**Background**

A company leases milking equipment to dairy farms and moves it from barn to barn between contracts. It wants an automatic milking station: a stall that one cow walks into by herself, where her teats are cleaned, the milking cups attached, and the milk measured and sent on with nobody present. Units run day and night, are kicked, leaned on and hosed down, and see many different herds.

**Goals**

- 150 milkings a day.
- Teat tips from 450 to 600 mm above the floor that the cow stands on.
- Cows of up to 7,000 N and of different lengths: the place of the head must shift by 400 mm.
- Payload at the attaching end: 3 kg.
- A kick against the attaching equipment must not break it.
- A closed entry or exit holds a cow's push of 2,000 N at its middle.
- At a stop nothing drops, and no cow is set loose by accident.
- Milk that is unfit never reaches the farm's tank.

**Constraints**

- 1,000 stations a year.
- With entry and exit closed, it fits a bay 4.0 m long and 2.7 m deep under a 2.7 m ceiling.
- At most 1,300 kg, so that a farm loader can place it. It must stand by itself, with floor anchors for use.
- The dairy supplies, from above: 400 V three-phase for at most 2,200 W, air at 6 bar, cold and hot water, and regulated vacuum.
- Manure, wet air, and daily washing with alkaline and acid detergents.
- ISO 20966 for automatic milking installations, and IEC 60204-1 for the electrical equipment.

The maker is a dairy equipment firm with machining, welding, painting, sheet and tube work and final assembly. Outside suppliers do casting, forging, moulding in plastic and rubber, electronics, and fluid power.

**Design reasoning**

**What the cow asks of the machine**

At 150 milkings a day a visit may take 9.6 minutes. Three loads set the structure: 7,000 N on the floor, 2,000 N against a closed gate, and a kick. No arm in reach of her legs can be made stiff enough to ignore a kick, so it has to give way and come back.

**An arm that hangs**

The arm could stand on the floor beside the stall, but its bearings would then lie in manure at hoof height. I hang it from the top frame. A column of 159 x 3 mm tube swings about an axis 2,030 mm up, and at its foot, 580 mm up, a forearm lifts and sweeps. The cup sits 1,018 mm in from the lift axis, and its mouth 75 mm above the forearm. Teat tips 450 to 600 mm above the mat then need lift angles of about -6° to +2°, so the cup stays nearly upright.

A carrier with all four cups would save trips, but 12 kg at 1,018 mm is 120 N m where one cup is 30, and one kick would take all four. The arm fetches one cup at a time.

**Oil for the three big joints**

Geared motors would carry a kick in their teeth: 1,000 N at the cup is 1,450 N m about the swing axis, against 650 N m rated. Air at 6 bar would need 92 mm bores for the same force, and air is too springy to place a cup. Hydraulic cylinders of bore 32 and rod 18 at 50 bar give 4,020 N pushing and 2,750 N pulling. At the worst lever, pulling:

- Swing: 2,750 N x 0.27 m = 740 N m, rated 650. The estimated need is 300.
- Lift: 2,750 N x 0.147 m = 400 N m, rated 250. The estimated need is 110.
- Sweep: 2,750 N x 0.096 m = 260 N m, rated 150.

Swinging at 30°/s on the longest lever, 420 mm, takes 10.6 l/min of the pump's 11, so only one axis has full speed at a time.

Pilot-operated checks hold the joints. Shock valves open at 80 bar, where the lift yields to about 1,140 N down at the cup (4,400 N x 0.264 m / 1.018 m), or 1,670 N up (6,430 N on the same levers). The forearm, 54 x 5 mm, then sees 1,670 N x 758 mm / 8,645 mm³ = 146 N/mm² at the cylinder's eye, and about 177 when it is swept fully to the tail, where the cup is only 719 mm in from the lift axis and the lift yields at 2,020 N. The swing cylinder bends the column with at most 6,430 N x 420 mm / 56,300 mm³ = 48 N/mm². The pivots are 20 mm stainless pins in flanged polymer bushes, and contactless sensors read their angles.

The wrist only turns a cup over: 3 kg at 160 mm is 4.7 N m, and a sealed 8 N m gear motor with brake and slip clutch does that. Two bushes carry the gripper, so its shaft takes no side load.

**Getting five hoses back**

Four teat cups and a cleaning cup hang mouth down in a magazine beside the arm. Each is drawn home by its hose. A direct pull of 1,560 mm would need a cylinder longer than the magazine is high, so the hose runs over a roller on a rodless air cylinder, and 780 mm of stroke draws in twice that. A swinging frame then presses rinse nozzles into the cups.

**Gates and manger**

Air alone would hold a gate against only 1,870 N x 0.152 m / 0.446 m = 640 N at mid-leaf. A latch at the free end would need to meet its keeper through dirt. Instead each gate's air cylinder has a spring-applied 6,000 N rod lock. After a stop the air is dumped, and the lock alone holds 6,000 N x 0.152 m / 0.446 m = 2,040 N at mid-leaf, where one of 5,000 N would hold only 1,700 N. With air on, even the smaller piston area makes that (1,570 + 6,000) N x 0.152 m = 1,150 N m, or 2,580 N. Shut gates lie on rubber buffers.

The manger hangs from above and swings 20°, which moves its lip about 465 mm along the stall.

**Milk, water and vacuum**

Each quarter has its own shut-off valve and meter. Milk gathers in a receiver, and a pump sends a sample to a cell counter before the divert valves are set. A float trap guards the vacuum line. Receiver and trap open at one clamp each. The milk pipe to the pump is bent on a radius of three diameters.

**How it is made at 1,000 a year**

The frame is 304 stainless tube, mostly 80 mm square, sawn and welded in a jig. Walls are 3 mm in the posts, 4 mm in the beams that carry the arm, and 2 mm on the floor to save mass. The 3 mm deck lies on ribs that stand on the barn floor, 140 mm apart along most of it.

Walls, covers and brackets are laser-cut and folded, so openings cost no tool. The painted cabinet doors have one long constant section and are roll-formed. Receiver and trap halves are spun, which leaves a smooth bowl without a seam. Liners and the cleaning cup's lip are moulded in nitrile rubber. Only the cleaning cup, its sleeve and the camera hood earn injection moulds. Pins, glands, rollers and barrels are turned. The camera head and wrist housing are milled in aluminium to keep the arm's end light.

**Bought parts**

Pumps, valves, meters, air cylinders, sensors, camera, lasers, screen, switchgear, bushes and seals are bought. I design four like control boards for the arm, milking, stall and cleaning.

**Hoses across moving joints**

A hose or lead that crosses a joint of the arm is held on both sides, by a gripping grommet or at its own end, mostly close to the axis, and hangs free between. The joint then bends it and hardly pulls it. The tightest runs are one sweep hose with about 15 mm to spare and a lift hose with about 31 mm. These lengths must be tried over the whole range.

**Assembly and service**

The frame is welded first, then gates and manger are hung. Milk module and magazine are built on benches. The arm's support is bolted up before the magazine; column, forearm, head and hoses follow, and the fascia goes on last. The milk filter stands behind the service door, and the milk module's lower cover lifts off its hooks once the upper panel and one screw are out.

**Check against the brief**

The changes still asked for below, to the gates' rod locks, the retractors' air, the diverting of unfit milk, the arm's fence and the bay's depth, aren't in the model yet and hold up its release.

- 150 milkings a day: to be tested. I expect about 7 minutes a visit.
- Teat height: met by geometry. Attachment is to be tested on cows.
- 7,000 N cow: the ribs carry it to the floor. Denting under one hoof is to be tested.
- Head place 400 mm: met, about 465 mm.
- Payload 3 kg: met at the joints by the estimated loads, with the lift at under half its rating. The magnet's hold isn't shown: its pull on a cup's pad has to be worked out.
- Kick: yields at about 1,140 N downwards and 1,670 N upwards, or 1,380 and 2,020 N with the forearm swept fully to the tail. To be tested.
- Gate 2,000 N: met by the sums while air is on, with 2,580 N. After a stop the lock alone gives 2,040 N, and wear or tolerance can use up that 2%: not surely met. A stronger lock has to be chosen, and the test load that follows rises with it. The lugs and welds are to be tested at what the lock and the larger piston area hold together, 6,000 + 1,870 = 7,870 N in the cylinder. There is no latch. If a cow forces a gate, the cylinder's transmitter reports it and, unless the station is stopped, the arm withdraws.
- Stop: checks, brakes and rod locks hold without power. So does the gripper's magnet: it is a permanent one that only current releases, as an electromagnet would drop its cup with the 24 V. But the retractors lose their air and have no lock, so free cups may sink on their hoses, and those on teats fall off, as the vacuum line is vented too: missed. The retractors must keep their air at a stop, with valves that draw every free cup home when they lose current. Their feed ahead of the dump valve has to be worked out, and a pressure that lifts a cup without dragging at a teat: the 2 bar that draws cups home pulls with about 40 N. To be tested.
- Unfit milk: diverted on the sample's count, which doesn't show medicine or colostrum. The controller must also divert by the cow's record, and the divert valves must turn to the drain when they lose their air; neither is shown yet. To be tested.
- Bay: length met, 3.52 m over handles and tail guard; height met, 2.38 m over the pump motor. Depth met with the arm at home, 2.41 m over the gates, but missed with the arm swung fully out, about 3.2 m. The arm must reach the magazine with less swing, which needs a new layout; or can the buyer give the bay 3.2 m and room for the fence?
- Mass: about 1,150 kg by estimate, with hoses, cables and oil on top. To be weighed.
- Power: to be tested. Outputs of 1.1 + 0.55 kW of motors and 0.48 kW at 24 V make 2.13 kW, so with losses, all of them at full load would pass 2,200 W. So the coil of each pump's contactor is fed through the other's break contact, and the two never run together. The oil pump pauses for the milk pump while the arm stands, and if the arm has to move, the milk pump stops first: 1.1 + 0.48 = 1.58 kW then leaves 0.62 kW for losses.
- Standing by itself: to be tested with the arm swung out. Four plates take M16 floor anchors.
- Supplies from above: met, all enter through the tall cabinet's roof.
- Manure and detergents: to be tested. The fascia, cabinet doors, barn panel and oil tank are 304 sheet under their paint, at a higher price, as mild steel would rust where it is chipped. Of the painted pieces, only the door strikes are magnetic 430, or the catches wouldn't hold them.
- 1,000 a year: to be proved in production.
- Standards: to be assessed.

One trade-off and one open hazard remain. Swing and lift have their full ranges only together, so the controller keeps the head off the kick rail. And when the arm swings fully out, its elbow comes about 1.7 m in front of the posts, where people must keep clear. A fence with a door switch that stops the arm must close off that space, with the screen usable from outside. Where it can stand depends on the bay's depth.

design.py (build123d, millimetres) builds the pieces and their assembly, and ends with product, the parts list, where each made piece names the folder of its shop programs. Its other words: bodies: what moves as one, the first standing still; joins: how the copies of a body hold; joints: a tree, each at 0 in the pose drawn; stops: copies that meet at the end of a range; loops: pins that close a linkage; springs: their two ends; cables: drawn only; order: each copy with the way it comes from, and how far; show: about six seconds of the product at work; carries: the load of its use; yearly: how many are made in a year; spec: the ratings, loads, sizes and flows of such a product; drives: what moves each axis; tools: tool points with their payload. Part 1 of 9:

FILE: design.py
"""Automatic milking station: a one-cow stall with a hydraulic pendulum arm, a cup magazine and a milk module."""

import math

from build123d import *

# x runs along the stall from the head end, y from the service face of the posts toward the barn.

UP, DOWN, HEAD, TAIL, FRONT, BACK = (0, 0, 1), (0, 0, -1), (-1, 0, 0), (1, 0, 0), (0, -1, 0), (0, 1, 0)
SIDES, MIDDLE = (HEAD, TAIL), [(0, 0)]


def level(z):
    """Sketch in x, y; grows upward."""
    return Plane.XY.offset(z)


def across(x):
    """Sketch in y, z; grows toward the tail."""
    return Plane.YZ.offset(x)


def facing(y):
    """Sketch in x, z; grows toward the service room."""
    return Plane.XZ.offset(-y)


def inward(y):
    """Sketch in z, x; grows toward the barn."""
    return Plane.ZX.offset(y)


def rect(u0, u1, v0, v1, r=0):
    corners = [(u0, v0), (u1, v0), (u1, v1), (u0, v1)]
    return [(*corner, r) for corner in corners] if r else corners


def centred(w, h, r=0):
    return rect(-w / 2, w / 2, -h / 2, h / 2, r)


def pair(pitch):
    return [(-pitch / 2, 0), (pitch / 2, 0)]


def grid(us, vs):
    return [(u, v) for u in us for v in vs]


def polar(radius, angle):
    return radius * math.cos(math.radians(angle)), radius * math.sin(math.radians(angle))


def ring(d, count, start=0):
    return [polar(d / 2, start + 360 * k / count) for k in range(count)]


def bearing(a, b):
    return math.degrees(math.atan2(b[1] - a[1], b[0] - a[0]))


def less(spots, origin):
    return [(u - origin[0], v - origin[1]) for u, v in spots]


def seat(point, way, side=None):
    """A place whose z points along way and whose x points along side."""
    return Location(Plane(origin=tuple(point), x_dir=side, z_dir=way))


def spot(place, *point):
    return (place * Pos(*point)).position


def heading(place, way=UP):
    return spot(place, *way) - place.position


# ---------------------------------------------------------------- shop sizes

PITCH = {3: 0.5, 4: 0.7, 5: 0.8, 6: 1, 8: 1.25, 12: 1.75}
CLEAR = {3: 3.4, 4: 4.5, 5: 5.5, 6: 6.6, 8: 9, 12: 13}
PORT_D, PORT_CORE, PORT_PITCH = 13.16, 11.5, 1.337  # ISO 7 pipe thread, 1/4 inch
BUTTON_HOLE = 22.5  # IEC 60947-5-1 push buttons
DRILL_POINT = 0.3
LEAD_IN = 0.5
CORNER_GAP = 0.2
NOTCH_REACH = 70
SKIN_T, SHEET_T, STOUT_T = 1.5, 2, 3
FOOT_T = 4
PILOT_D = 3.8  # for ISO 7049 ST4.8 tapping screws
CLINCH = {5: (6.4, 8.7, 2), 6: (8.7, 11, 4)}  # self-clinching nuts: hole, across, high
RIVET_NUT = {6: (9, 15), 8: (11, 18)}  # blind rivet nuts: hole, length
BARB_HOLE, WATER_BARB_HOLE = 7.5, 6  # for barbed connectors of hoses of 7 and 6 bore
GASKET_T, GASKET_GAP = 2.5, 1.6  # foam, free and squeezed
HANDLE_PITCH = 120

# ---------------------------------------------------------------- frame

TUBE, TUBE_WALL, HEAVY_WALL, SLANT_W, LIGHT_TUBE = 80, 3, 4, 60, 40
SILL_WALL = 2  # of the tubes that lie on the floor or carry only the fascia
HALF = TUBE / 2
POST_H = 2168
TOP_Z = POST_H + HALF
ROOF_Z = POST_H + TUBE
HEAD_X, MID_X, TAIL_X = 570, 1710, 3230
CENTRE_X, CENTRE_Y = (1630, 2175), 980
HEAD_BARN_Y, TAIL_BARN_Y = 600, 660
POSTS = [(HEAD_X, HALF), (TAIL_X, HALF), (HEAD_X, HEAD_BARN_Y), (TAIL_X, TAIL_BARN_Y), *grid(CENTRE_X, [CENTRE_Y])]
HEAD_BAY, TAIL_BAY = (HEAD_X + HALF, MID_X - HALF), (MID_X + HALF, TAIL_X - HALF)
HEAD_SLANT = ((HEAD_X + HALF, HEAD_BARN_Y), (CENTRE_X[0] - HALF, CENTRE_Y))
TAIL_SLANT = ((CENTRE_X[1] + HALF, CENTRE_Y), (TAIL_X - HALF, TAIL_BARN_Y))
PANEL_BAY = (CENTRE_X[0] + HALF, CENTRE_X[1] - HALF)
PANEL_X = sum(CENTRE_X) / 2
HEAD_TOP_END, TAIL_TOP_END, CENTRE_TOP_END = 680, 700, 1045
ARM_BEAM_END, MAGAZINE_BEAM_END, OUTRIGGER_END = -945, -560, -365
MAGAZINE_BEAM_X, OUTRIGGER_X = 1920, (800, 1400)
RAIL_D, RAIL_WALL, SIDE_RAIL_Z = 33.7, 2, 1367
ANCHOR_OUT = HALF + 35
ANCHORS = [((TAIL_X + ANCHOR_OUT, HALF), 0), ((TAIL_X, TAIL_BARN_Y + ANCHOR_OUT), 90), ((1900, CENTRE_Y + ANCHOR_OUT), 90), ((HEAD_X, HEAD_BARN_Y + ANCHOR_OUT), 90)]  # each is open above for the drill
ANCHOR_SIDE, ANCHOR_T, ANCHOR_HOLE = 70, 8, 18  # for M16 floor anchors
SILL_NUT_X = (2825, 3145)  # for the shipping brackets

DECK_Z = TUBE + STOUT_T
MAT_T = 10
DRAIN = (2450, 3100, 330, 560)
DRAIN_LAP, DRAIN_DEPTH = 12, TUBE  # the pan stands on the floor, over a gully
RIB_Y, RIB_L = [160 + 140 * k for k in range(6)], (930, 460, 200)  # ribs carry the deck on the floor
GRATE_BAR_D, GRATE_PITCH, GRATE_BARS, GRATE_END_T, GRATE_SPANS = 21.3, 44, 5, 6, 4
KICK_RAIL = [(90, DECK_Z), (90, 124), (10, 178), (-100, 178), (-100, 142)]
KICK_END = 3290
KICK_HOLES, KICK_HOLE_D = (1965, 2465), 40
WASH_PIPE_Y, WASH_INLET = -62, 50
WASH_JETS, WASH_RISE, WASH_PORT = [120 + 240 * k for k in range(6)], 4, (40, 26)

BEAM_H, BEAM_T, COVER_DEPTH, COVER_R = 332, 2, 80, 15
UPPER_Z, LOWER_Z = 1752, 1028
UPPER_HEAD_COVER, UPPER_TAIL_COVER, LOWER_COVER, SCREEN_BOX = (602, 1668), (1752, 3198), (1752, 2738), (2742, 3262)
COVER_SCREW_IN, COVER_SCREW_Z = 35, BEAM_H / 2 - 32
COVER_END_IN = 2
SCREEN_SCREW_X = (SCREEN_BOX[0] + 20, 3176)
STUD_D = 16
HOSE_WINDOW = rect(2210, 2428, 910 - LOWER_Z, 1078 - LOWER_Z, 25)
SCREEN_X, SCREEN_W, SCREEN_H, SCREEN_DEPTH = 2975, 284, 216, 45
BUTTON_X, BUTTON_Z = 3222, [1037 - 33 * k for k in range(4)]
BUTTON_PLATE_Z = sum(BUTTON_Z) / len(BUTTON_Z)
SCREEN_LEAD, SCREEN_LEAD_D = (3235, -30), 25
ANTENNA_X, ANTENNA_W, ANTENNA_H, ANTENNA_LAP = 973, 722, 90, 20
ANTENNA_Z = UPPER_Z - BEAM_H / 2 - ANTENNA_H / 2
ANTENNA_SCREWS, ANTENNA_HOLE = grid((-330, -110, 110, 330), (-22, 22)), 5.8  # the coarse clearance hole for M5
BUMPER_AT, BUMPER_SIZE, BUMPER_SCREWS = (940, 1120), (600, 80, 40), pair(480)
SPONGE_AT, SPONGE_D, SPONGE_L = (3045, -100, 762), 120, 110
SPONGE_BRACKET_X = (2892, TAIL_BAY[1])
HOOD_PLAN, HOOD_Z = [(0, -290), (95, -95), (95, 95), (0, 290)], (1000, 1940)
TAIL_MID_Y = (HALF + TAIL_BARN_Y) / 2
REAR_PLATE_X, REAR_PLATE_H, REAR_LIP = TAIL_X + HALF, 610, (-35, 20)
REAR_BAY = (TUBE, TAIL_BARN_Y - HALF)
CHUTE_Y, CHUTE_Z, CHUTE_OUT = (HALF, 636), (170, 830), (25, 150)  # how far its barn-side cheek stands out, at the bottom and the top
CHUTE_SPLAY, CHUTE_SKEW = 23, 16  # of wing and back: they meet in a ridge, under which the outlet is 120 deep
FLUSH_AT, FLUSH_RISE = (70, 0), 70  # the spray head in the hood's top, and the height of its hose
RUMP_SENSOR_Y, RUMP_SENSOR_TILT = 420, 30  # behind the fascia
GUARD_PATH, GUARD_BEND, GUARD_Z = [(0, 0, 0), (190, 0, 0), (190, 0, 1080), (0, 0, 1080)], 100, 830

# ---------------------------------------------------------------- fascia

FASCIA = [(602, -380), (1560, -380), (2050, -960), (2770, -960), (3245, -540), (3302, 0), (3302, 880), (2265, 1060), (1580, 1060), (548, 700)]
FASCIA_H, FASCIA_TOP, FASCIA_LIP = 300, 70, 28
FASCIA_Z = ROOF_Z + SKIN_T
FASCIA_SCREW_IN = 50

# ---------------------------------------------------------------- arm

ARM_X, ARM_Y, SWING_Z = 2390, -760, 2030
LIFT_AT = (0, 110, -1450)
SWEEP_AT = (70, 70, 0)
SWING_RANGE, LIFT_RANGE, SWEEP_RANGE, TURN_RANGE = (-35, 10), (-25, 45), (-38, 35), (-180, 0)
LIFT_POSE, SWEEP_POSE = -22, -20
COLUMN = Pos(ARM_X, ARM_Y, SWING_Z)
CROSS = COLUMN * Pos(LIFT_AT) * Rot(LIFT_POSE, 0, 0)
FOREARM = CROSS * Pos(SWEEP_AT) * Rot(0, 0, SWEEP_POSE)

PIN_D, PIN_PLAY, PIN_IN, PIN_SCREW_AT = 20, 0.04, 45, 25
BUSH_D, BUSH_L, BUSH_FLANGE_D, BUSH_FLANGE = 25, 12, 30, 2.5
CHEEK_T, CHEEK_GAP, THRUST = 12, 288, 2.75
BAR, BAR_L = 50, CHEEK_GAP - 2 * THRUST
CHEEK_OUT = CHEEK_GAP / 2 + CHEEK_T
PULLER_DEPTH, SENSOR_PITCH, SENSOR_HEAD_H, SENSOR_GAP = 12, 60, 6, 1.5
SUPPORT_SHIM = 2  # takes up the welded spacing of the arm beams, 0 to 4 a side
BEAM_IN = CHEEK_OUT + SUPPORT_SHIM
ARM_BEAM_X = (ARM_X - BEAM_IN - HALF, ARM_X + BEAM_IN + HALF)
SUPPORT_OUTLINE = [(-55, -42, 20), (330, -42), (640, 70, 20), (640, 210, 10), (-55, 210, 10)]
SUPPORT_WINDOWS = [rect(70, 280, 5, 125, 25), [(330, 20, 15), (560, 125, 6), (330, 125, 15)]]
SUPPORT_BOLTS, SUPPORT_HOLE, BEAM_SLEEVE_D = (0, 250, 500), 14.5, 20
SUPPORT_TIE, SWING_BASE = 60, (0, 590, 80)
SHELF = (-CHEEK_OUT, 410, 140, 325)
SHELF_Z = SUPPORT_OUTLINE[0][1]

COLUMN_D, COLUMN_WALL, CAP_T = 159, 3, 8
CAP_Z = -BAR / 2 - CAP_T
CAP_HOLES, CAP_HOLE_D = grid((-23, 23), (-49, 49)), 34
HOLD_W, HOLD_REACH, HOLD_LAP = 54, 140, 45  # a hose bracket: its width, from its root to its grommet, and its lap on the cross bar
LIFT_HOLD_Z, LEAD_HOLD_AT, CROSS_HOLD_X = 100, (-80, 170), (-70, 20)  # over the swing axis, on the valve shelf, and under the lift axis
ELBOW_Z, ELBOW_H, ELBOW_T = -1375, 137, 8
ELBOW_PLATE_T = 12  # carries both cheeks beyond the column, inside the cover
ELBOW_PLAN = [(-CHEEK_OUT - SKIN_T, 70), (-CHEEK_OUT - SKIN_T, -9), (-62, -105), (62, -105), (CHEEK_OUT + SKIN_T, -9), (CHEEK_OUT + SKIN_T, 70)]
ELBOW_BACK, ELBOW_CHEEK_Y, ELBOW_SCREW = 95, (0, 150), (35, -1485)
ELBOW_TAB_Y, ELBOW_TAB_T, ELBOW_TAB_END = ELBOW_PLAN[2][1] + SKIN_T, 6, -1504
UNIONS, LEAD_HOLES, LEAD_WAY_D = [(-36, -45), (-12, -70)], [(14, -46), (34, -76)], 25
BRACKET_Z, BRACKET_T = -515, 15
DOUBLER_T, DOUBLER_H, DOUBLER_ARC = 5, 160, 135  # spreads the cylinders' forces over the column's back
LUG_T, LUG_H, LUG_W, LUG_R, EYE_W = 6, 35, 60, 15, 36
SWING_EYE = (0, 115, BRACKET_Z + BRACKET_T + LUG_H)
LIFT_BASE = (105, 105, BRACKET_Z - LUG_H)
FORK_T, SWEEP_BASE = 12, (-60, 70, 0)
HUB_H, HUB_W, HUB_L = BAR - 2 * THRUST, 50, 95
FLANGE_D, FLANGE_T, FLANGE_BOLTS = 96, 8, ring(74, 6, 30)
FOREARM_D, FOREARM_WALL, FOREARM_Y = 54, 5, (HUB_L + 2 * FLANGE_T, 600)
LUG_SEAT = math.sqrt((FOREARM_D / 2) ** 2 - (EYE_W / 2) ** 2)
LIFT_EYE = (0, 190, LUG_SEAT + LUG_H)
SWEEP_EYE = (-LUG_SEAT - LUG_H, 555, 0)
LEAD_IN_Y, LEAD_IN_D = 150, 22
NECK_D, NECK_BORE, NECK_END, NECK_SPIGOT = 40, 22, 700, 15
HEAD_Y, HEAD_H, HEAD_W, HEAD_TAPER = (660, 875), 60, (62, 96), 110
HEAD_POCKET, HEAD_FLOOR = [(-24, 712, 9), (24, 712, 9), (35, 776, 9), (35, 855, 9), (-35, 855, 9), (-35, 776, 9)], 5
NECK_SCREW_Y, HEAD_LID_T, HEAD_LID_END = 680, 5, 900
LID_SCREWS = [*grid((-25, 25), [700]), *grid((-41.5, 41.5), (780, 867))]
HOOD_AT = Pos(0, 842, HEAD_H / 2 + HEAD_LID_T) * Rot(0, 0, 40)
ON_GASKET = Pos(0, 0, GASKET_GAP)
CAMERA_HOOD_W, CAMERA_HOOD_H, CAMERA_HOOD_X, CAMERA_HOOD_WALL, CAMERA_LEAN, HOOD_DRAFT = 76, 72, (-42, 42), 2.5, 22, 3
CAMERA_PANE, PANE_T = (56, 46), 3
PANE_AT = Pos(CAMERA_HOOD_X[1], 0, 0) * Rot(0, -CAMERA_LEAN, 0) * seat((0, 0, 38), TAIL, BACK)
OPTICS_BACK, CAMERA_D, LASER_D, OPTICS = 18, 20, 12, [(0, 6), (-18, -9), (18, -9)]
LEAD_HOLE_X, LEAD_HOLE_D = -22, 18
HOOD_SCREWS, HOOD_EAR_T = grid([2], (-44, 44)), 3
GEAR_D, GEAR_L, GEAR_PITCH, GEAR_SHAFT_D, GEAR_SHAFT_L = 42, 96, 64, 12, 26
GEAR_FLANGE_D, GEAR_PILOT_D, GEAR_PILOT_H = 50, 38, 2.5
WRIST_PLAN, WRIST_END, WRIST_RECESS, WRIST_SLOT = (HEAD_W[1], HEAD_H - 2), 46, 10, centred(84, 16, 4.5)  # the slot clears the gear motor's foot and screws
WRIST_SCREWS, WRIST_SCREW_Z, WRIST_COUNTERBORE, NOSE_THREAD = centred(70, 34), 28, 10, 14
WRIST_BUSH_D, WRIST_BUSH_L, WRIST_FLANGE_D, WRIST_FLANGE = 34, 10, 42, 2
WRIST_SET_Z, WRIST_KEEPER_Z, WRIST_GROOVE_D, WRIST_GROOVE_W = 23, 31.5, 25, 6.6
GRIPPER = FOREARM * seat((0, HEAD_Y[1], 0), BACK, TAIL)
GRIP_HUB_Z, GRIP_HUB_D, HUB_SCREW_Z = (8, 26), 30, 20.5
GRIP_Z, GRIP_W, GRIP_H, GRIP_X = WRIST_END + 5, 44, 56, (-32, 115)
GRIP_SLOTS = (34, 52, 70, 88)
BRIDGE_END, BRIDGE_TAIL_W, GRIP_WAY_D = 28, 26, 12
GRIP_MID = GRIP_Z + GRIP_W / 2
MAGNET_D, MAGNET_L, YOKE_L, YOKE_SCREWS = 30, 24, 35, centred(39, 28)
CUP_OFFSET, SADDLE_D, YOKE_PLAY, YOKE_LEAD_IN = 160, 42.6, 0.5, 7
SADDLE_AT = CUP_OFFSET - GRIP_X[1]
MAGNET_WAY, MAGNET_WAY_D, MAGNET_LEAD, LEAD_CLIP_AT = (0, 765), 14, 11, (12, 865)
HOSE_GUIDE_AT, SPRAY_AT = LID_SCREWS[3], (0, 742)

EYE_BALL_D, EYE_D, EYE_RACE, EYE_SHOULDER, EYE_THREAD = 28, 38, 8, 28, 18
BORE, BARREL_D, ROD_D, END_D = 32, 42, 18, 48
BARREL_PITCH, BARREL_THREAD, BARREL_RUN_OUT, BARREL_NOSE, NOSE_D = 1.5, 26, 3, 9, 39
BASE_L, BASE_SPIGOT, BASE_PORT, PISTON_L, GLAND_L, GLAND_PORT = 50, 4, 38, 24, 46, 11
ROD_SEAL_AT, SEAL_CORD, SEAL_GROOVE, SEAL_DEPTH = 35.5, 2.5, 3.4, 2.1
GUIDE_RING_Z, GUIDE_RING_D, GLAND_BORE = (25, 31), 21, 18.2
ROD_PILOT, TOMMY_D, TOMMY_AT, SPANNER_Z, SPANNER_DEPTH = 4, 5, 38, 22, 4
WIPER_Z, WIPER_D, WIPER_MOUTH = (40, 43.6), 24, 22  # ISO 6195 wiper housing
LONG_STROKE, SHORT_STROKE = 320, 165
SWING_SHUT, LIFT_SHUT, SWEEP_SHUT = 630, 685, 475
BARREL_Z = EYE_SHOULDER + BASE_L
ROD_Z = BARREL_Z + BASE_SPIGOT + PISTON_L - ROD_PILOT
ELBOW_FITTING_Z, ELBOW_FITTING_L = 15, 48
OIL_PIPE_D, OIL_PIPE_WALL, OIL_PIPE_BEND, OIL_PIPE_TURN, SOCKET_L, STRAP_Z = 10, 1.5, 25, 30, 10, 165
OIL_BAR, RELIEF_BAR = 50, 80  # the most that the pump gives, and what a kick raises in a shut cylinder

# ---------------------------------------------------------------- gates and manger

GATE_Z, GATE_HALF, BAR_PITCH, GATE_BARS = 1005, 640, 203, 5
BAR_LEVELS = [BAR_PITCH * (k - (GATE_BARS - 1) / 2) for k in range(GATE_BARS)]
FRAME_D, FRAME_WALL, UPRIGHT_D, UPRIGHT_WALL, GATE_BAR_D, GATE_BAR_WALL = 60.3, 2.9, 48.3, 2, 26.9, 1.6
GATE_SKEW, GATE_SWING, GATE_BEND = -22, 65, 120
GATE_BOW = [(640, 0, 0), (980, 0, 0), (560, 880, 0), (235, 0, 0)]
GATE_UPRIGHT_X, GATE_EYE_SHARE, CROWN_GAP = 160, 0.45, 1
RAIL_START, RAIL_CAP_T, STUB_D, STUB_WALL, SADDLE_START = 110, 8, 42.4, 4, 13  # a stub that is thinner than the knuckle carries each rail
HINGE_OUT, HINGE_T, HINGE_W = 50, 10, 60
HINGE_GUSSET, HINGE_GUSSET_T = (32, 45), 6
GATE_BUFFER_D, GATE_BUFFER_H = 50, 30
FENCE_BRACKET_Z, FENCE_BRACKET = 1865, (60, 70, 45)  # wide, out, deep
CONDUIT_AT, CONDUIT_BEND = (PANEL_X - 12, 950), 70
CONDUIT_PATH = [(0, 0, 10), (0, 0, -370), (0, 100, -370)]
KNUCKLE_D, KNUCKLE_L, SLEEVE_BORE = 48, 64, 12.5
SLEEVE_L = KNUCKLE_L + 2 * THRUST
HINGE_FLOAT, HINGE_SHIM = 4, 1  # the second hinge of each pair floats both ways, and a shim fills each welded fork
LONG_SLEEVE_L = SLEEVE_L + 2 * HINGE_FLOAT
ENTRY_PIVOT, EXIT_PIVOT = (CENTRE_X[1] + HALF + HINGE_OUT, CENTRE_Y), (CENTRE_X[0] - HALF - HINGE_OUT, CENTRE_Y)
GATES = [Pos(*ENTRY_PIVOT, GATE_Z) * Rot(0, 0, GATE_SKEW), Pos(*EXIT_PIVOT, GATE_Z) * Rot(0, 180, 0) * Rot(0, 0, GATE_SKEW)]
GATE_TOP = GATE_Z + GATE_HALF + FRAME_D / 2
RAM_BASES = [(55, 110), (-55, 110)]
RAM_STUD_D, RAM_COLLAR_D, RAM_COLLAR, RAM_EYE_W = 16, 30, 30, 16
CLEVIS_GAP = RAM_EYE_W + 1
RAM_D, RAM_BORE, RAM_ROD_D, RAM_SHUT, RAM_STROKE = 68, 63, 25, 530, 300
RAM_LOCK_L = 72
MANGER_X, MANGER_Y, MANGER_W, MANGER_SWING = 980, 325, 350, 20
MANGER = Pos(MANGER_X, MANGER_Y, POST_H - HINGE_OUT)
MANGER_PATH, MANGER_BEND, MANGER_LIP = [(0, 0), (-330, -1330), (-240, -1560), (80, -1520)], 90, (110, -1380)
MANGER_TUBE_D, MANGER_TUBE_WALL = 42.4, 4
MANGER_LEAN = bearing(*MANGER_PATH[:2])
PAN_FROM, MANGER_EYE_AT, TROUGH_FROM, FEED_HOLE_AT = 260, 700, 1230, 1190
PAN_W, MANGER_TIE_W, MANGER_TIE_T = MANGER_W - MANGER_TUBE_D, 80, 15
LIP_L, RIM_D, RIM_CLEAR = PAN_W + 24, 12, 22  # a tube covers the trough's lip, and a rod each side's edge
STOP_BAY, MANGER_BUFFER_D, MANGER_BUFFER_L, BUFFER_STUD_L = (TUBE, HEAD_BARN_Y - HALF), 40, 30, 15
FEED_D, FEED_WALL, FEED_SPIGOT_L, FEED_LEAN, FEED_SLOT = 54, 1.5, 100, 35, (81, 44)
FEED_DROP = (0, -130, 295)  # the dispenser's spout is near the pan, so that the manger's swing asks little of the hose

# ---------------------------------------------------------------- tall cabinet

CABINET_W, CABINET_FRONT, CABINET_Z, DOOR_T = 600, -520, (150, 2250), 26
CABINET_H = CABINET_Z[1] - CABINET_Z[0]
FLOOR_Z, CEILING_Z = CABINET_Z[0] - 1, CABINET_Z[1] + 3
WALL_X = HEAD_X - HALF - SHEET_T
BARN_PANEL, BARN_PANEL_Z = [(WALL_X - 2, 646), (430, 750), (0, 670)], 50
BARN_SKEW = bearing(BARN_PANEL[2], BARN_PANEL[1])
BARN_FACE = Pos(*BARN_PANEL[2], 0) * Rot(0, 0, BARN_SKEW)
BARN_UPRIGHTS, BARN_SCREW_Z = (62, 390), (300, 1200, 2200)
CORNER_UPRIGHT = (56, -464)
HEAD_DOORS_Y = ((-487, 198), (202, 655))
DOOR_PIVOT, DOOR_SWINGS = DOOR_T / 2, (204, 90, 124)
SERVICE_HANDLE, HEAD_HANDLE_Z, HANDLE_IN = (540, 1198), 1190, 50
HATCH, HATCH_HANDLE = (10, 440, 10, 550), (45, 277)
HATCH_SCREWS = grid((HATCH[0] + 70, HATCH[1] - 20), (HATCH[2] + 35, HATCH[3] - 20))
CABINET_STOP = (-240, 1583)
CABINET_KEY = (-240, 1525)
SUPPLY_WAY, MAINS_WAY, MILK_OUT_WAY, VACUUM_IN_WAY = (300, -380), (260, 130), (500, -345), (230, -130)  # none is over the electrical box
ROOF_HOLES, WALL_HOLES, WAY_D = [SUPPLY_WAY, MAINS_WAY, MILK_OUT_WAY, VACUUM_IN_WAY], [(130, 2110), (230, 2110)], 60
TRUNK, TRUNK_D, HOSE_WAY_D = (-130, 2050), 90, 120
CANS = [(140, -285), (340, -285), (140, -20)]  # detergent, teat dip and acid
FLOOR_HOLES, FLOOR_EARTH = [(333, -440), (445, 300), (440, -120)], (470, 90)
ANALYSER_Y, ANALYSER = -190, (150, CABINET_W - SHEET_T, 850, 1850)
BOX_W, BOX_H, BOX_DEPTH, BOX_STUD = 500, 700, 150, 20
BOX = seat((WALL_X - BOX_STUD, 320, 1600), HEAD, FRONT)
BOX_SCREWS, BOX_LID_SCREWS, BOX_LID_RIM = centred(BOX_W - 60, BOX_H - 60), (-250, 250), 28
EARTH_AT, SWITCH_AT, SWITCH_SHAFT, SWITCH_PEG = (215, -60), (-160, 230), 6, 22
BOX_ENTRIES, ENTRY_D, MAINS_ENTRY_D = grid((-160, -105, -50, 5, 170, -215, 60, 215), [100]), 32.5, 20.5  # for M32 glands, then an M20 gland
BOARD_W, BOARD_L, BOARD_T, STANDOFF_L, STANDOFF_D = 100, 160, 1.6, 10, 4.2
BOARD_SCREWS, BOARD_PLUG_X = centred(BOARD_L - 10, BOARD_W - 10), 50
BOARDS = [Pos(x, -200, STANDOFF_L) * Rot(0, 0, 90) for x in (-180, -60, 60, 180)]  # arm, milking, stall, cleaning

# ---------------------------------------------------------------- milk module

MILK_W, MILK_D, MILK_Z = 1006, 380, (1105, 1198)
MILK = Pos(1131, -MILK_D, 0)
MILK_SIDE = MILK_W / 2 - SKIN_T
MILK_SLOPE = bearing((0, MILK_Z[0]), (MILK_D, MILK_Z[1]))
MILK_FLANGE, MILK_TRAY_H = 75, 45
MILK_PANELS = {"upper": (715, 1063), "middle": (435, 712), "skirt": (128, 435)}
SKIRT_W, SKIRT_BAND_H, PANEL_RETURN, LID_LIP = 1058, 25, 40, 1066
MILK_HANDLE_Z, UPPER_SCREWS = 894, grid((-450, 450), (874, 903))
HOOKS, HOOK_NECK, HOOK_DROP = grid((-465, 465), (170, 650)), 25, 10
LOWER_SCREW = (20, 480)  # keeps the lower cover down on its hooks
MILK_MOUNTS = grid((-400, 400), (740, 1040))
MILK_BACK_WINDOWS = [(-440, 440, 140, 400), (-340, 340, 600, 970)]  # the stall's wall closes them
LID_PIVOT = (350, 1172)
HOSE_WAY_Z = 955
MILK_HOSE_WAY, MAGAZINE_HOSE_WAY, TRAY_DRAIN = (215, HOSE_WAY_Z), (-145, HOSE_WAY_Z), (-385, 50)
RECEIVER_AT, RECEIVER_D, RECEIVER_HALF = (190, 205, 500), 300, 165
TRAP_AT, TRAP_D, TRAP_HALF = (-220, 205, 565), 200, 100
VESSEL_T, MILK_PIPE_D, VACUUM_PIPE_D, PIPE_WALL = 1.5, 25, 38, 1.2
NIPPLE_D, NIPPLE_WALL, NIPPLE_L, DELIVERY_D = 13, 1, 45, 19  # spigots for the milk hoses and for the delivery line of 19 bore
MILK_HOSE_BORE = 11  # food rubber of 70 Shore A, which stays round under the milking vacuum
RECEIVER_FLAT, TRAP_FLAT, VESSEL_RIM, VESSEL_GAP, VESSEL_GASKET_T = 84, 76, 10, 2.4, 3
PIPE_GAP, PIPE_LAP, PIPE_SLEEVE_T, CLIP_W, VACUUM_RISE = 5, 25, 4, 12, 150
BUNG_D, PROBE_AT, VACUUM_SENSOR_AT, RECEIVER_SPRAY_AT = 25, polar(52, 90), polar(52, 145), polar(52, 35)
TRAP_OUTLET, TRAP_SPRAY_AT = (0, 45), (0, -45)
MILK_PIPE_BEND, VACUUM_PIPE_BEND, VACUUM_PIPE_WALL = 75, 76, 1.5
INLETS = [polar(62, a) for a in (-150, -110, -70, -30)]
VESSEL_BRACKET_Z = (-58, -20)
RECEIVER_LEG_D, RECEIVER_LEG_AT = 21.3, (0, -60)  # ahead of the outlet
PUMP_AT, PUMP_AXIS_Z = (-150, RECEIVER_AT[1]), 110
PUMP_OUTLET_X, PUMP_DRAIN_Z, PUMP_TAP_Z = 125, 48, 188  # its delivery, its drain spigot, and the taps behind its non-return valve
DRAIN_VALVE_AT = (PUMP_AT[0] + PUMP_OUTLET_X, 70)
DIVERT_X, DIVERT_Y = (-455, -325), 215
RAIL_Y, METER_Z, METER_RAIL_H = 130, 935, 150
METER_X = [40 + 100 * k for k in range(4)]

# ---------------------------------------------------------------- magazine

MAGAZINE_AT, MAGAZINE_TURN = (2245, -445), 45
MAGAZINE = Pos(*MAGAZINE_AT, 0) * Rot(0, 0, MAGAZINE_TURN)
MAGAZINE_W, MAGAZINE_ROOF_T = 360, 5
MAGAZINE_TOP = POST_H - MAGAZINE_ROOF_T
DOOR_FOOT, DOOR_HEAD = (-468, 657), (-247, 1872)
MAGAZINE_SIDE = [DOOR_FOOT, (-345, 657, 10), (-305, 716, 10), (-150, 720, 5), (-150, 852, 5), (20, 870, 15), (20, 1900, 20), (-25, 1960, 20), (-25, MAGAZINE_TOP), (DOOR_HEAD[0], MAGAZINE_TOP), DOOR_HEAD]
MAGAZINE_LEAN = 90 - bearing(DOOR_FOOT, DOOR_HEAD)
MAGAZINE_DOOR = Pos(DOOR_FOOT[0], MAGAZINE_W / 2, DOOR_FOOT[1]) * Rot(0, MAGAZINE_LEAN, 0)
MAGAZINE_DOOR_L, MAGAZINE_DOOR_RETURN = math.dist(DOOR_FOOT, DOOR_HEAD), 30
MAGAZINE_DOOR_SCREWS, MAGAZINE_HANDLE = grid([16], (30, 90, 1190)), (130, 620)
MAGAZINE_ROOF = [(1795, -380, 10), (1890, -575, 10), (2060, -640, 10), (2230, -580, 10), (2230, -310, 10), (1990, -165, 10), (1890, -165, 10)]
MAGAZINE_BOLTS = [(MAGAZINE_BEAM_X, -200), (MAGAZINE_BEAM_X, -530), (ARM_BEAM_X[0], -350), (ARM_BEAM_X[0], -550)]
LANES = [85 + 60 * k for k in range(5)]  # four teat cups, then the cleaning cup
RETRACTOR_X, RETRACTOR_Z, RETRACTOR_STROKE, CARRIAGE_L, CARRIAGE_Z = -232, 1625, 800, 110, (44, 58)
RETRACTOR_SPARE = 20  # stroke that is left with the cup in its seat
HOME_Z = RETRACTOR_Z + RETRACTOR_STROKE / 2 - RETRACTOR_SPARE
RETRACTOR_WINDOWS = ((1200, 1600), (1660, 2060))
LEDGE_Z, LEDGE_END = 1080, -112  # the retractor plate's foot, which takes the pull of the hoses' fixed ends
HOSE_ANCHOR_D, TUBE_ANCHOR_D, ANCHOR_THREAD, ANCHOR_REACH, TUBE_ANCHOR_X = 22, 16, 12, 30, -132
ROLLER_D, ROLLER_W, ROLLER_OUT, FORK_W, FORK_H, ROLLER_FORK_T = 96, 36, 64, 41, 64, 2
ROLLER_AT, TUBE_AT = 7, 17  # from a cup's hose to the middle of its roller, and to the tube beside it
ROLLER_X = RETRACTOR_X + CARRIAGE_Z[1] + ROLLER_OUT
KEEPER_D, KEEPER_BEND, KEEPER_X = 4, 8, -9
KEEPER_Z = (ROLLER_OUT - 12, ROLLER_OUT + ROLLER_D / 2 + 11)  # neither hose nor tube passes between it and the roller's rim
HOSE_GROOVE = (80, 5, 9)  # root, and half widths at root and rim: the milk hose turns on three diameters
TUBE_GROOVE_D, TUBE_GROOVE_W = 85, 11.5  # for a pulse tube of 11 with a bore of 7
ROLLER_SLEEVE_D = 8
FORK_CLEAR_HOLES, FORK_PILOT_HOLES = pair(46), pair(20)
CUP_X, SEAT_Z, SEAT_X, SEAT_WEB = -96, 812, (-165, -72), 70  # the level gripper meets each cup in its seat
GUIDE_X, GUIDE_Z = CUP_X + ROLLER_D / 2 + ROLLER_OUT, 905
SEAT_H, SEAT_D, SEAT_BORE, SEAT_CONE, SEAT_MOUTH, SEAT_SCREWS = 18, 58, 35, 10, 31, [polar(24, a) for a in (165, 210)]
SEAT_SLOT = (-6, TUBE_AT + 6)  # the corner of the tube's way through a seat
AIR_WAY = (-130, 2115)
SIDE_HOLES = [((-224, 886), 22), ((-10, 984), 12), ((-10, 931), 12), ((-266, 843), 9), ((-232, 843), 9)]
PIVOT_EAR = [(-430, 659, 3), (-348, 659, 10), (-311, 714, 10), (-311, 746, 3), (-371, 746, 10)]
EDGE_GUARD_X, EDGE_GUARD_SIZE, EDGE_SCREW_Z = 5, (30, 15), (1260, 1530, 1790, 1820, 1850, 1880)
FLAP = [(-322, 748), (-322, 640), (-380, 560), (-380, 360, 20), (-175, 320, 30), (-135, 400, 30), (-152, 748)]
FLAP_T, FLAP_SCREWS = 4, grid((-300, -237, -174), [734])
RINSE_AT, RINSE_W, RINSE_HANG = (-365, 690), 312, 10
RINSE_HOLD_Z, RINSE_HOLD_TILT = 56, 25  # the hoses' bracket over the rinse frame's pivot aims them past its web
RINSE_Y, RINSE_SHAFT_HOLE = MAGAZINE_W - SHEET_T - 1 - (GRIP_HUB_Z[1] - GRIP_HUB_Z[0]) - RINSE_W / 2, 16.3
RINSE = MAGAZINE * Pos(RINSE_AT[0], RINSE_Y, RINSE_AT[1]) * Rot(0, RINSE_HANG, 0)
MANIFOLD_D, NOZZLE_D, NOZZLE_SEAT, NOZZLE_L, SHIELD_AT = 30, 12, 55, 70, 195
TUBE_NIPPLE_D, TUBE_NIPPLE_L = 6, 30
SHELL_D, SHELL_WALL, SHELL_Z, CUP_CAP_Z, CUP_L, CUP_TUBE_D = 42, 1.2, (22, 152), (140, 178), 235, 18
SHELL_LEAD_IN, SHELL_LEAD_ANGLE = 0.5, 20  # under the cap, for its O-ring
PAD_Z, PAD_L, PAD_D, PAD_EDGE = 75, 30, 50, 2.5  # a ring, so that the gripper takes a cup however it has turned
SPOUT_AT, CAP_SEAL_Z, CAP_CORD, CAP_GROOVE, CAP_GROOVE_DEPTH, CAP_TOP_D = (0, 16), 146, 1.5, 2, 1.2, 44
WATER_SPOUT_AT = (0, 14)
CUP_MOUTH_Z = SEAT_Z - SEAT_H + SEAT_CONE - (CAP_TOP_D - SEAT_BORE) / 2 - CUP_CAP_Z[1]
RINSE_END = (CUP_X, CUP_MOUTH_Z - NOZZLE_SEAT)  # raised, each nozzle's cone shuts a liner's mouth
RINSE_L, RINSE_DIP = math.dist(RINSE_AT, RINSE_END), -bearing(RINSE_AT, RINSE_END)
RINSE_SWING = round(90 + RINSE_HANG - RINSE_DIP, 2)
CORD_Z = GUIDE_Z + 20 - CUP_MOUTH_Z
# A liner is pulled through its cap as far as its inner ring, which stretches it by 12 in 144, or 8 %. It is drawn as moulded, on its outer ring
LINER_STRETCH = 12
LINER_RING, LINER_BARREL_END, LINER_WAIST = CUP_CAP_Z[1] - LINER_STRETCH, 133, 158
LINER_OUT = [(24.5, 0), (24.5, 32), (SHELL_D / 2 - 0.5, 32), (SHELL_D / 2 - 0.5, SHELL_Z[0]), (14.5, SHELL_Z[0]), (14.5, LINER_BARREL_END), (9, LINER_WAIST)]
LINER_OUT += [*(point for z in (LINER_RING, CUP_CAP_Z[1]) for point in ((9, z), (10.3, z), (10.3, z + 0.5), (9, z + 4))), (9, CUP_L)]
LINER_IN = [(12, 0), (12, 2.5), (15, 3), (15, 6), (12, 9), (12, LINER_BARREL_END - 1), (6, LINER_WAIST - 1), (6, CUP_L)]
CLEANING_TOP_D, CLEANING_FLOOR = 39.8, 174
CLEANING_BEAD_D, CLEANING_BEAD_L, SWIRL_FLANGE_T = 48, 3, 2  # the rim has a bead for the lip, and a step for the sleeve's flange
CLEANING_OUT = [(CLEANING_BEAD_D / 2, 0), (CLEANING_BEAD_D / 2 - 0.05, CLEANING_BEAD_L), (23, CLEANING_BEAD_L), (22.6, 20), (21.5, 24)]
CLEANING_OUT += [(SHELL_D / 2 - 0.03, PAD_Z - PAD_L / 2), (CLEANING_TOP_D / 2, CUP_CAP_Z[1]), (9.3, CUP_CAP_Z[1]), (8.9, 215)]
CLEANING_IN = [(21, 0), (20.95, SWIRL_FLANGE_T), (19.6, SWIRL_FLANGE_T), (19.3, 19), (18.5, 23), (17, CLEANING_FLOOR), (6.8, CLEANING_FLOOR), (6.45, 196), (6.45, 215)]
SWIRL_OUT = [(20.9, 0), (20.85, SWIRL_FLANGE_T), (16.5, SWIRL_FLANGE_T, 1), (15.3, 135), (8.1, 160), (7.9, CLEANING_FLOOR), (6.7, CLEANING_FLOOR), (6.6, 180)]
SWIRL_IN = [(14.7, 0), (13.5, 134), (6.2, 159.5), (5.2, CLEANING_FLOOR), (5.1, 180)]
JETS, JET_D, JET_AT = 6, 1.5, (11, 14)  # off the axis, and in from the mouth
CUP_LIP_D, CUP_LIP_BORE, CUP_LIP_GRIP, CUP_LIP_T, CUP_LIP_L = 52, 25, 45, 3, 15
CUP_LIP_GROOVE_D, CUP_LIP_MOUTH_D, CUP_LIP_LEAD = 47.6, 48.6, 3

# ---------------------------------------------------------------- oil tank

TANK_AT, TANK_L, TANK_W, TANK_H, TANK_RIM, TANK_LID_T = (PANEL_X, 800), 400, 220, 345, 30, 6
TANK = Pos(*TANK_AT, POST_H - TANK_LID_T)
TANK_SCREWS = centred(TANK_L + TANK_RIM, TANK_W - 60)
MOTOR_X, PUMP_HOLE, RETURN_PORT, PUMP_PORT = 95, 90, (-120, -60), (-30, -88, 22)
DRAIN_BOSS_D, DRAIN_BOSS_H, DIP_L = 25, 12, 290
FILLER_AT, FILLER_D = (-90, 45), 32
PUMP_SEAL_D, PUMP_SEAL_CORD = 96, 3
OIL_FILTER_AT, OIL_FILTER_PORTS = (-55, -8), grid((20, -20), [PUMP_PORT[2]])  # in and out

# ---------------------------------------------------------------- bought units: the holes in their feet, and where they sit

FEET = {
    "Joint sensor": pair(SENSOR_PITCH), "Gear motor": pair(GEAR_PITCH), "Retractor": pair(1010), "Touch screen": centred(356, 180),
    "Door catch": pair(56), "Valve bank": pair(272), "Air regulator": pair(100), "Dosing pump": grid([0], (-70, 70)), "Divert trap": pair(160), "Feed dispenser": centred(130, 260),
    "Cell counter": centred(130, 300), "Sample funnel": pair(100), "Pinch valve": pair(56), "Vacuum valve": pair(80), "Water valve": pair(170), "Junction box": pair(130),
    "Breaker": pair(110), "Contactor": pair(100), "Safety relay": pair(120), "Power supply": pair(145), "Computer": centred(230, 110), "Terminal strip": pair(170),
    "Milk pump": centred(150, 160), "Milk filter": pair(110), "Divert valve": pair(100), "Shut-off valve": pair(80), "Pulsator": pair(90), "Milk meter": [(-63, 26), (63, -26)],
    "Cow sensor": grid([0], (-28, 28)), "Rump sensor": pair(90), "Pump motor": centred(130, 130), "Manifold": centred(130, 100),
    "Air isolator": grid([0], (-52, 52)), "Purge regulator": pair(100), "Water mixer": pair(90), "Line valve": centred(100, 60), "Drain valve": pair(70), "Oil filter": grid([0], (-40, 40)),
}
DOSING_Y = (200, 400, 505)  # detergent, teat dip, acid

WALL_UNITS = {
    "Valve bank": [seat((WALL_X, 320, 1120), HEAD, FRONT)],
    "Air regulator": [seat((WALL_X, 450, 900), HEAD, FRONT)],
    "Air isolator": [seat((WALL_X, 515, 1100), HEAD, FRONT)],
    "Water mixer": [seat((WALL_X, 150, 420), HEAD, FRONT)],
    "Dosing pump": [seat((WALL_X, y, 660), HEAD, FRONT) for y in DOSING_Y],
    "Water valve": [seat((WALL_X, 200, z), HEAD, FRONT) for z in (880, 990)],  # cold, hot
    "Vacuum valve": [seat((WALL_X, 500, 400), HEAD, FRONT)],
    "Divert trap": [seat((WALL_X, 300, 420), HEAD, FRONT)],
}
STALL_UNITS = {"Feed dispenser": [seat((WALL_X + SHEET_T, 200, 1830), TAIL, BACK)]}
CHANNEL_UNITS = {"Cow sensor": [Pos(TAIL_BAY[1] - 22, HALF, LOWER_Z + BEAM_H / 2)]}
COW_SENSOR_W, COW_SENSOR_H = 38, 150
OVERHEAD_UNITS = {"Rump sensor": [seat((TAIL_X, RUMP_SENSOR_Y, POST_H), DOWN, BACK)]}
ANALYSER_UNITS = {
    "Cell counter": [seat((480, ANALYSER_Y, 1560), FRONT, TAIL)],
    "Sample funnel": [seat((280, ANALYSER_Y, 1330), FRONT, TAIL)],
    "Milk filter": [seat((500, ANALYSER_Y, 1010), FRONT, TAIL)],  # behind the service door, for the daily change
    "Pinch valve": [seat((x, ANALYSER_Y, z), FRONT, TAIL) for x, z in ((230, 1680), (330, 1600), (400, 1250), (280, 1100))],
}
REAR_UNITS = {  # on the analyser panel's back
    "Line valve": [seat((VACUUM_IN_WAY[0], ANALYSER_Y + SHEET_T, 1480), BACK, HEAD)],
    "Purge regulator": [seat((480, ANALYSER_Y + SHEET_T, 1150), BACK, HEAD)],
}
FLOOR_UNITS = {"Door catch": [seat((520, CABINET_FRONT + DOOR_T + 10, FLOOR_Z), UP, TAIL), *(seat((DOOR_T + 10, y, FLOOR_Z), UP, FRONT) for y in (140, 260))]}
BOX_UNITS = {
    "Breaker": [seat((*SWITCH_AT, SHEET_T), UP, BACK)],
    "Contactor": [seat((x, 230, SHEET_T), UP, BACK) for x in (-85, -35)],
    "Safety relay": [seat((20, 230, SHEET_T), UP, BACK)],
    "Power supply": [seat((120, 220, SHEET_T), UP, BACK)],
    "Computer": [seat((-90, 20, SHEET_T), UP, TAIL)],
    "Terminal strip": [seat((145, 20, SHEET_T), UP, TAIL)],
}
TRAY_UNITS = {
    "Milk pump": [seat((*PUMP_AT, TUBE + SHEET_T), UP, TAIL)],
    "Divert valve": [seat((x, DIVERT_Y, TUBE + SHEET_T), UP, BACK) for x in DIVERT_X],
    "Drain valve": [seat((*DRAIN_VALVE_AT, TUBE + SHEET_T), UP, TAIL)],
}
BACK_UNITS = {
    "Shut-off valve": [seat((x, MILK_D - SHEET_T, 1075), FRONT, UP) for x in METER_X],
    "Pulsator": [seat((-330 + 80 * k, MILK_D - SHEET_T, 1075), FRONT, UP) for k in range(4)],
    "Junction box": [seat((-440, MILK_D - SHEET_T, 1000), FRONT, UP)],
}
RAIL_UNITS = {"Milk meter": [seat((x, RAIL_Y, METER_Z), FRONT, UP) for x in METER_X]}
RETRACTOR_UNITS = {"Retractor": [seat((RETRACTOR_X, y + ROLLER_AT, RETRACTOR_Z), TAIL, UP) for y in LANES]}
TANK_UNITS = {"Pump motor": [Pos(MOTOR_X, 0, TANK_LID_T)], "Oil filter": [Pos(*OIL_FILTER_AT, TANK_LID_T)]}
SHELF_UNITS = {"Manifold": [Pos(325, 235, SHELF_Z)], "Junction box": [Pos(200, 235, SHELF_Z) * Rot(0, 0, 90)]}
RINSE_UNITS = {"Gear motor": [seat((RINSE_AT[0], MAGAZINE_W, RINSE_AT[1]), BACK, HEAD) * Rot(0, 0, -45)]}
SCREEN_UNITS = {"Touch screen": [seat((0, 0, 0), FRONT, TAIL)]}
SCREEN_MOUNT = Pos(SCREEN_X, SKIN_T - COVER_DEPTH + SCREEN_DEPTH, LOWER_Z - 5)
MANIFOLD_H, VALVE_PITCH, VALVE_H = 54, 50, 48
VALVE_SCREWS = centred(31, 40.5)  # ISO 4401 size 03


# ---------------------------------------------------------------- features


def outline(points, closed=True):
    """A wire through points; a corner given as (u, v, radius) is rounded."""
    return rounded([Vector(p[0], p[1]) for p in points], [p[2] if len(p) > 2 else 0 for p in points], closed)


def rounded(corners, radii, closed):
    stops = []
    for k, (corner, radius) in enumerate(zip(corners, radii)):
        if not radius:
            stops.append((corner, None, corner))
            continue
        back, on = (corners[k - 1] - corner).normalized(), (corners[(k + 1) % len(corners)] - corner).normalized()
        half = math.acos(back.dot(on)) / 2
        reach, crown = radius / math.tan(half), radius / math.sin(half) - radius
        stops.append((corner + back * reach, corner + (back + on).normalized() * crown, corner + on * reach))
    edges = []
    for k, (first, crown, last) in enumerate(stops):
        if crown is not None:
            edges.append(Edge.make_three_point_arc(first, crown, last))
        following = stops[(k + 1) % len(stops)][0]
        if (closed or k + 1 < len(stops)) and (following - last).length > 1e-6:
            edges.append(Edge.make_line(last, following))
    return Wire(edges)


def plate(plane, points, thickness, mode=Mode.ADD):
    """An outline on a plane, extruded along its normal."""
    with BuildSketch(plane) as sketch:
        add(Face(outline(points)))
    extrude(sketch.sketch, amount=abs(thickness), dir=plane.z_dir * math.copysign(1, thickness), mode=mode)


def window(plane, points, depth):
    plate(plane, points, depth, Mode.SUBTRACT)


def bosses(plane, spots, d, height, mode=Mode.ADD):
    with BuildSketch(plane) as sketch:
        with Locations(*spots):
            Circle(d / 2)
    extrude(sketch.sketch, amount=height, mode=mode)


def holes(plane, spots, d, depth):
    bosses(plane, spots, d, depth, Mode.SUBTRACT)


def drilled(plane, spots, d, depth, tap=0, tap_depth=0):
    """Blind holes along the normal that end in the drill's point, tapped from the mouth."""
    mouth = [(tap / 2, 0), (tap / 2, tap_depth), (d / 2, tap_depth)] if tap else [(d / 2, 0)]
    for spot in spots:
        turned([(0, 0), *mouth, (d / 2, depth), (0, depth + DRILL_POINT * d)], plane.shift_origin(plane.from_local_coords(spot)), Mode.SUBTRACT)


def tapped(plane, spots, size, depth):
    """Blind tapped holes, drilled three pitches deeper than the thread."""
    drilled(plane, spots, size - PITCH[size], depth + 3 * PITCH[size], size, depth)


def turned(profile, plane=Plane.XY, mode=Mode.ADD):
    """A profile of (radius, height) revolved about the plane's normal."""
    with BuildSketch(Plane(plane.origin, plane.x_dir, -plane.y_dir)) as sketch:
        add(Face(outline(profile)))
    revolve(sketch.sketch, Axis(plane.origin, plane.z_dir), mode=mode)


def bend_radius(t):
    return t if t < 3 else math.ceil(1.25 * t)


def strip(path, t, r):
    """The outline of metal t thick to the left of a path, with bends of inside radius r."""
    spots = [Vector(*p[:2]) for p in path]
    ways = [(b - a).normalized() for a, b in zip(spots, spots[1:])]
    near, far = [], []
    for k, spot in enumerate(spots):
        before, after = ways[max(k - 1, 0)], ways[min(k, len(ways) - 1)]
        other = spot + Vector(-before.Y - after.Y, before.X + after.X) * (t / (1 + before.dot(after)))
        inside = path[k][2] if len(path[k]) > 2 else r
        radii = (0, 0) if k in (0, len(ways)) else (inside + t, inside) if before.cross(after).Z > 0 else (inside, inside + t)
        near.append((spot.X, spot.Y, radii[0]))
        far.append((other.X, other.Y, radii[1]))
    return near + far[::-1]


def folded(plane, path, t, length):
    """Sheet folded to one section."""
    plate(plane, strip(path, t, bend_radius(t)), length)


def flange(plane, a, b, t, leg, angle=90):
    """A bend up from the edge a-b of a sheet that lies to its left, and the leg on it as (along, up); the leg begins at r + t up."""
    r = bend_radius(t)
    start, end = plane.from_local_coords(a), plane.from_local_coords(b)
    along = (end - start).normalized()
    out = along.cross(plane.z_dir)
    (cos, sin), half = polar(1, angle), math.tan(math.radians(angle / 2))
    section = [(0, 0), ((r + t) * half, 0, r + t), ((r + t) * sin, (r + t) * (1 - cos)), (r * sin, r + t - r * cos), (r * half, t, r), (0, t)]
    plate(Plane(start, out, -along), section, -(end - start).length)
    rise = out * cos + plane.z_dir * sin
    plate(Plane(start + out * (r * sin) + plane.z_dir * (r + t - r * cos) - rise * (r + t), along, along.cross(rise)), leg, t)


def level_flange(plane, a, b, t, toward, land):
    """A flange from the edge between two points in space; its ends run level, along toward, as far as x = land."""
    r, along, run = bend_radius(t) + t, (b - a).normalized(), (b - a).length
    out, rise = along.cross(plane.z_dir), (toward - along * toward.dot(along)).normalized()
    angle = out.get_angle(rise)
    cos, sin = polar(1, angle)
    reaches = [((p + out * (r * sin) + plane.z_dir * (r * (1 - cos))).X - land) / -toward.X for p in (b, a)]
    ends = [(u + reach * toward.dot(along), r + reach * toward.dot(rise)) for u, reach in zip((run, 0), reaches)]
    flange(plane, *(tuple(plane.to_local_coords(p))[:2] for p in (a, b)), t, [(0, r), (run, r), *ends], angle)


def tray(plane, corners, t, heights):
    """A sheet with square flanges and relieved corners: corners counter-clockwise, and the height of the flange after each."""
    r, count = bend_radius(t), len(corners)
    ways = [(Vector(*corners[(k + 1) % count]) - Vector(*corners[k])).normalized() for k in range(count)]
    inset = [Vector(-way.Y, way.X) * ((r + t) * bool(height)) for way, height in zip(ways, heights)]
    base = [tuple(Vector(*corners[k]) + inset[k - 1] + inset[k])[:2] for k in range(count)]
    plate(plane, base, t)
    for k, height in enumerate(heights):
        if height:
            before, after = (bool(heights[i % count]) for i in (k - 1, k + 1))
            a, b = (tuple(Vector(*base[i % count]) + ways[k] * relief)[:2] for i, relief in ((k, t * before), (k + 1, -t * after)))
            lap = r + t - CORNER_GAP
            if before:
                holes(plane, [base[k]], 2 * t, t)
            flange(plane, a, b, t, rect(-lap * before, math.dist(a, b) + lap * after, r + t, height))


def box_tube(plane, w, h, wall, length):
    plate(plane, centred(w, h, 2 * wall), length)
    window(plane, centred(w - 2 * wall, h - 2 * wall, wall), length)


def round_tube(plane, d, wall, length):
    bosses(plane, MIDDLE, d, length)
    holes(plane, MIDDLE, d - 2 * wall, length)


def bent_tube(path, d, wall, radius):
    corners = [Vector(p) for p in path]
    with BuildSketch(Plane(corners[0], z_dir=corners[1] - corners[0])) as section:
        Circle(d / 2)
        Circle(d / 2 - wall, mode=Mode.SUBTRACT)
    sweep(section.sketch, rounded(corners, [0, *[radius] * (len(path) - 2), 0], False))


def notch(point, way, d):
    """The saddle at a tube's end, for the tube of diameter d that it meets."""
    holes(Plane(Vector(point) - Vector(way).normalized() * NOTCH_REACH, z_dir=way), MIDDLE, d, 2 * NOTCH_REACH)


def foot(name):
    """The mounting plate of a bought unit."""
    spots = FEET[name]
    plate(Plane.XY, centred(2 * max(u for u, v in spots) + 14, 2 * max(v for u, v in spots) + 14, 3), FOOT_T)
    holes(Plane.XY, spots, CLEAR[5], FOOT_T)


def unit_holes(units, t, d=PILOT_D):
    """Holes for the feet of bought units."""
    for name, places in units.items():
        for place in places:
            holes(Plane(place), FEET[name], d, -t)


def gasket(outside, inside):
    """A frame of foam at its free thickness."""
    plate(Plane.XY, outside, GASKET_T)
    window(Plane.XY, inside, GASKET_T)


def hexagon(plane, flats, height, mode=Mode.ADD):
    plate(plane, ring(flats / math.cos(math.pi / 6), 6), height, mode)


def built(feature, *sizes):
    """A piece that is one feature."""
    with BuildPart() as piece:
        feature(*sizes)
    return piece.part


def length(span):
    return span[1] - span[0]


def within(spots, x, reach=HALF):
    return [p for p in spots if abs(p[0] - x) < reach]


# ---------------------------------------------------------------- frame: each tube starts at its origin


def facet_place(k):
    """Facet k of the fascia: x along it, y down, z inward."""
    way = (Vector(*FASCIA[k + 1]) - Vector(*FASCIA[k])).normalized()
    return seat((*FASCIA[k], FASCIA_Z), (-way.Y, way.X, 0), way)


def fascia_screws(k):
    """How far along facet k its screws are."""
    x = FASCIA[k][0]
    return {0: [v - x for v in OUTRIGGER_X], 2: [v - x for v in ARM_BEAM_X], 5: [200, 560], 7: [x - v for v in CENTRE_X], 8: [1080]}.get(k, [])


FASCIA_SCREWS = [tuple(spot(facet_place(k), s, 0, FASCIA_SCREW_IN))[:2] for k in range(len(FASCIA) - 1) for s in fascia_screws(k)]
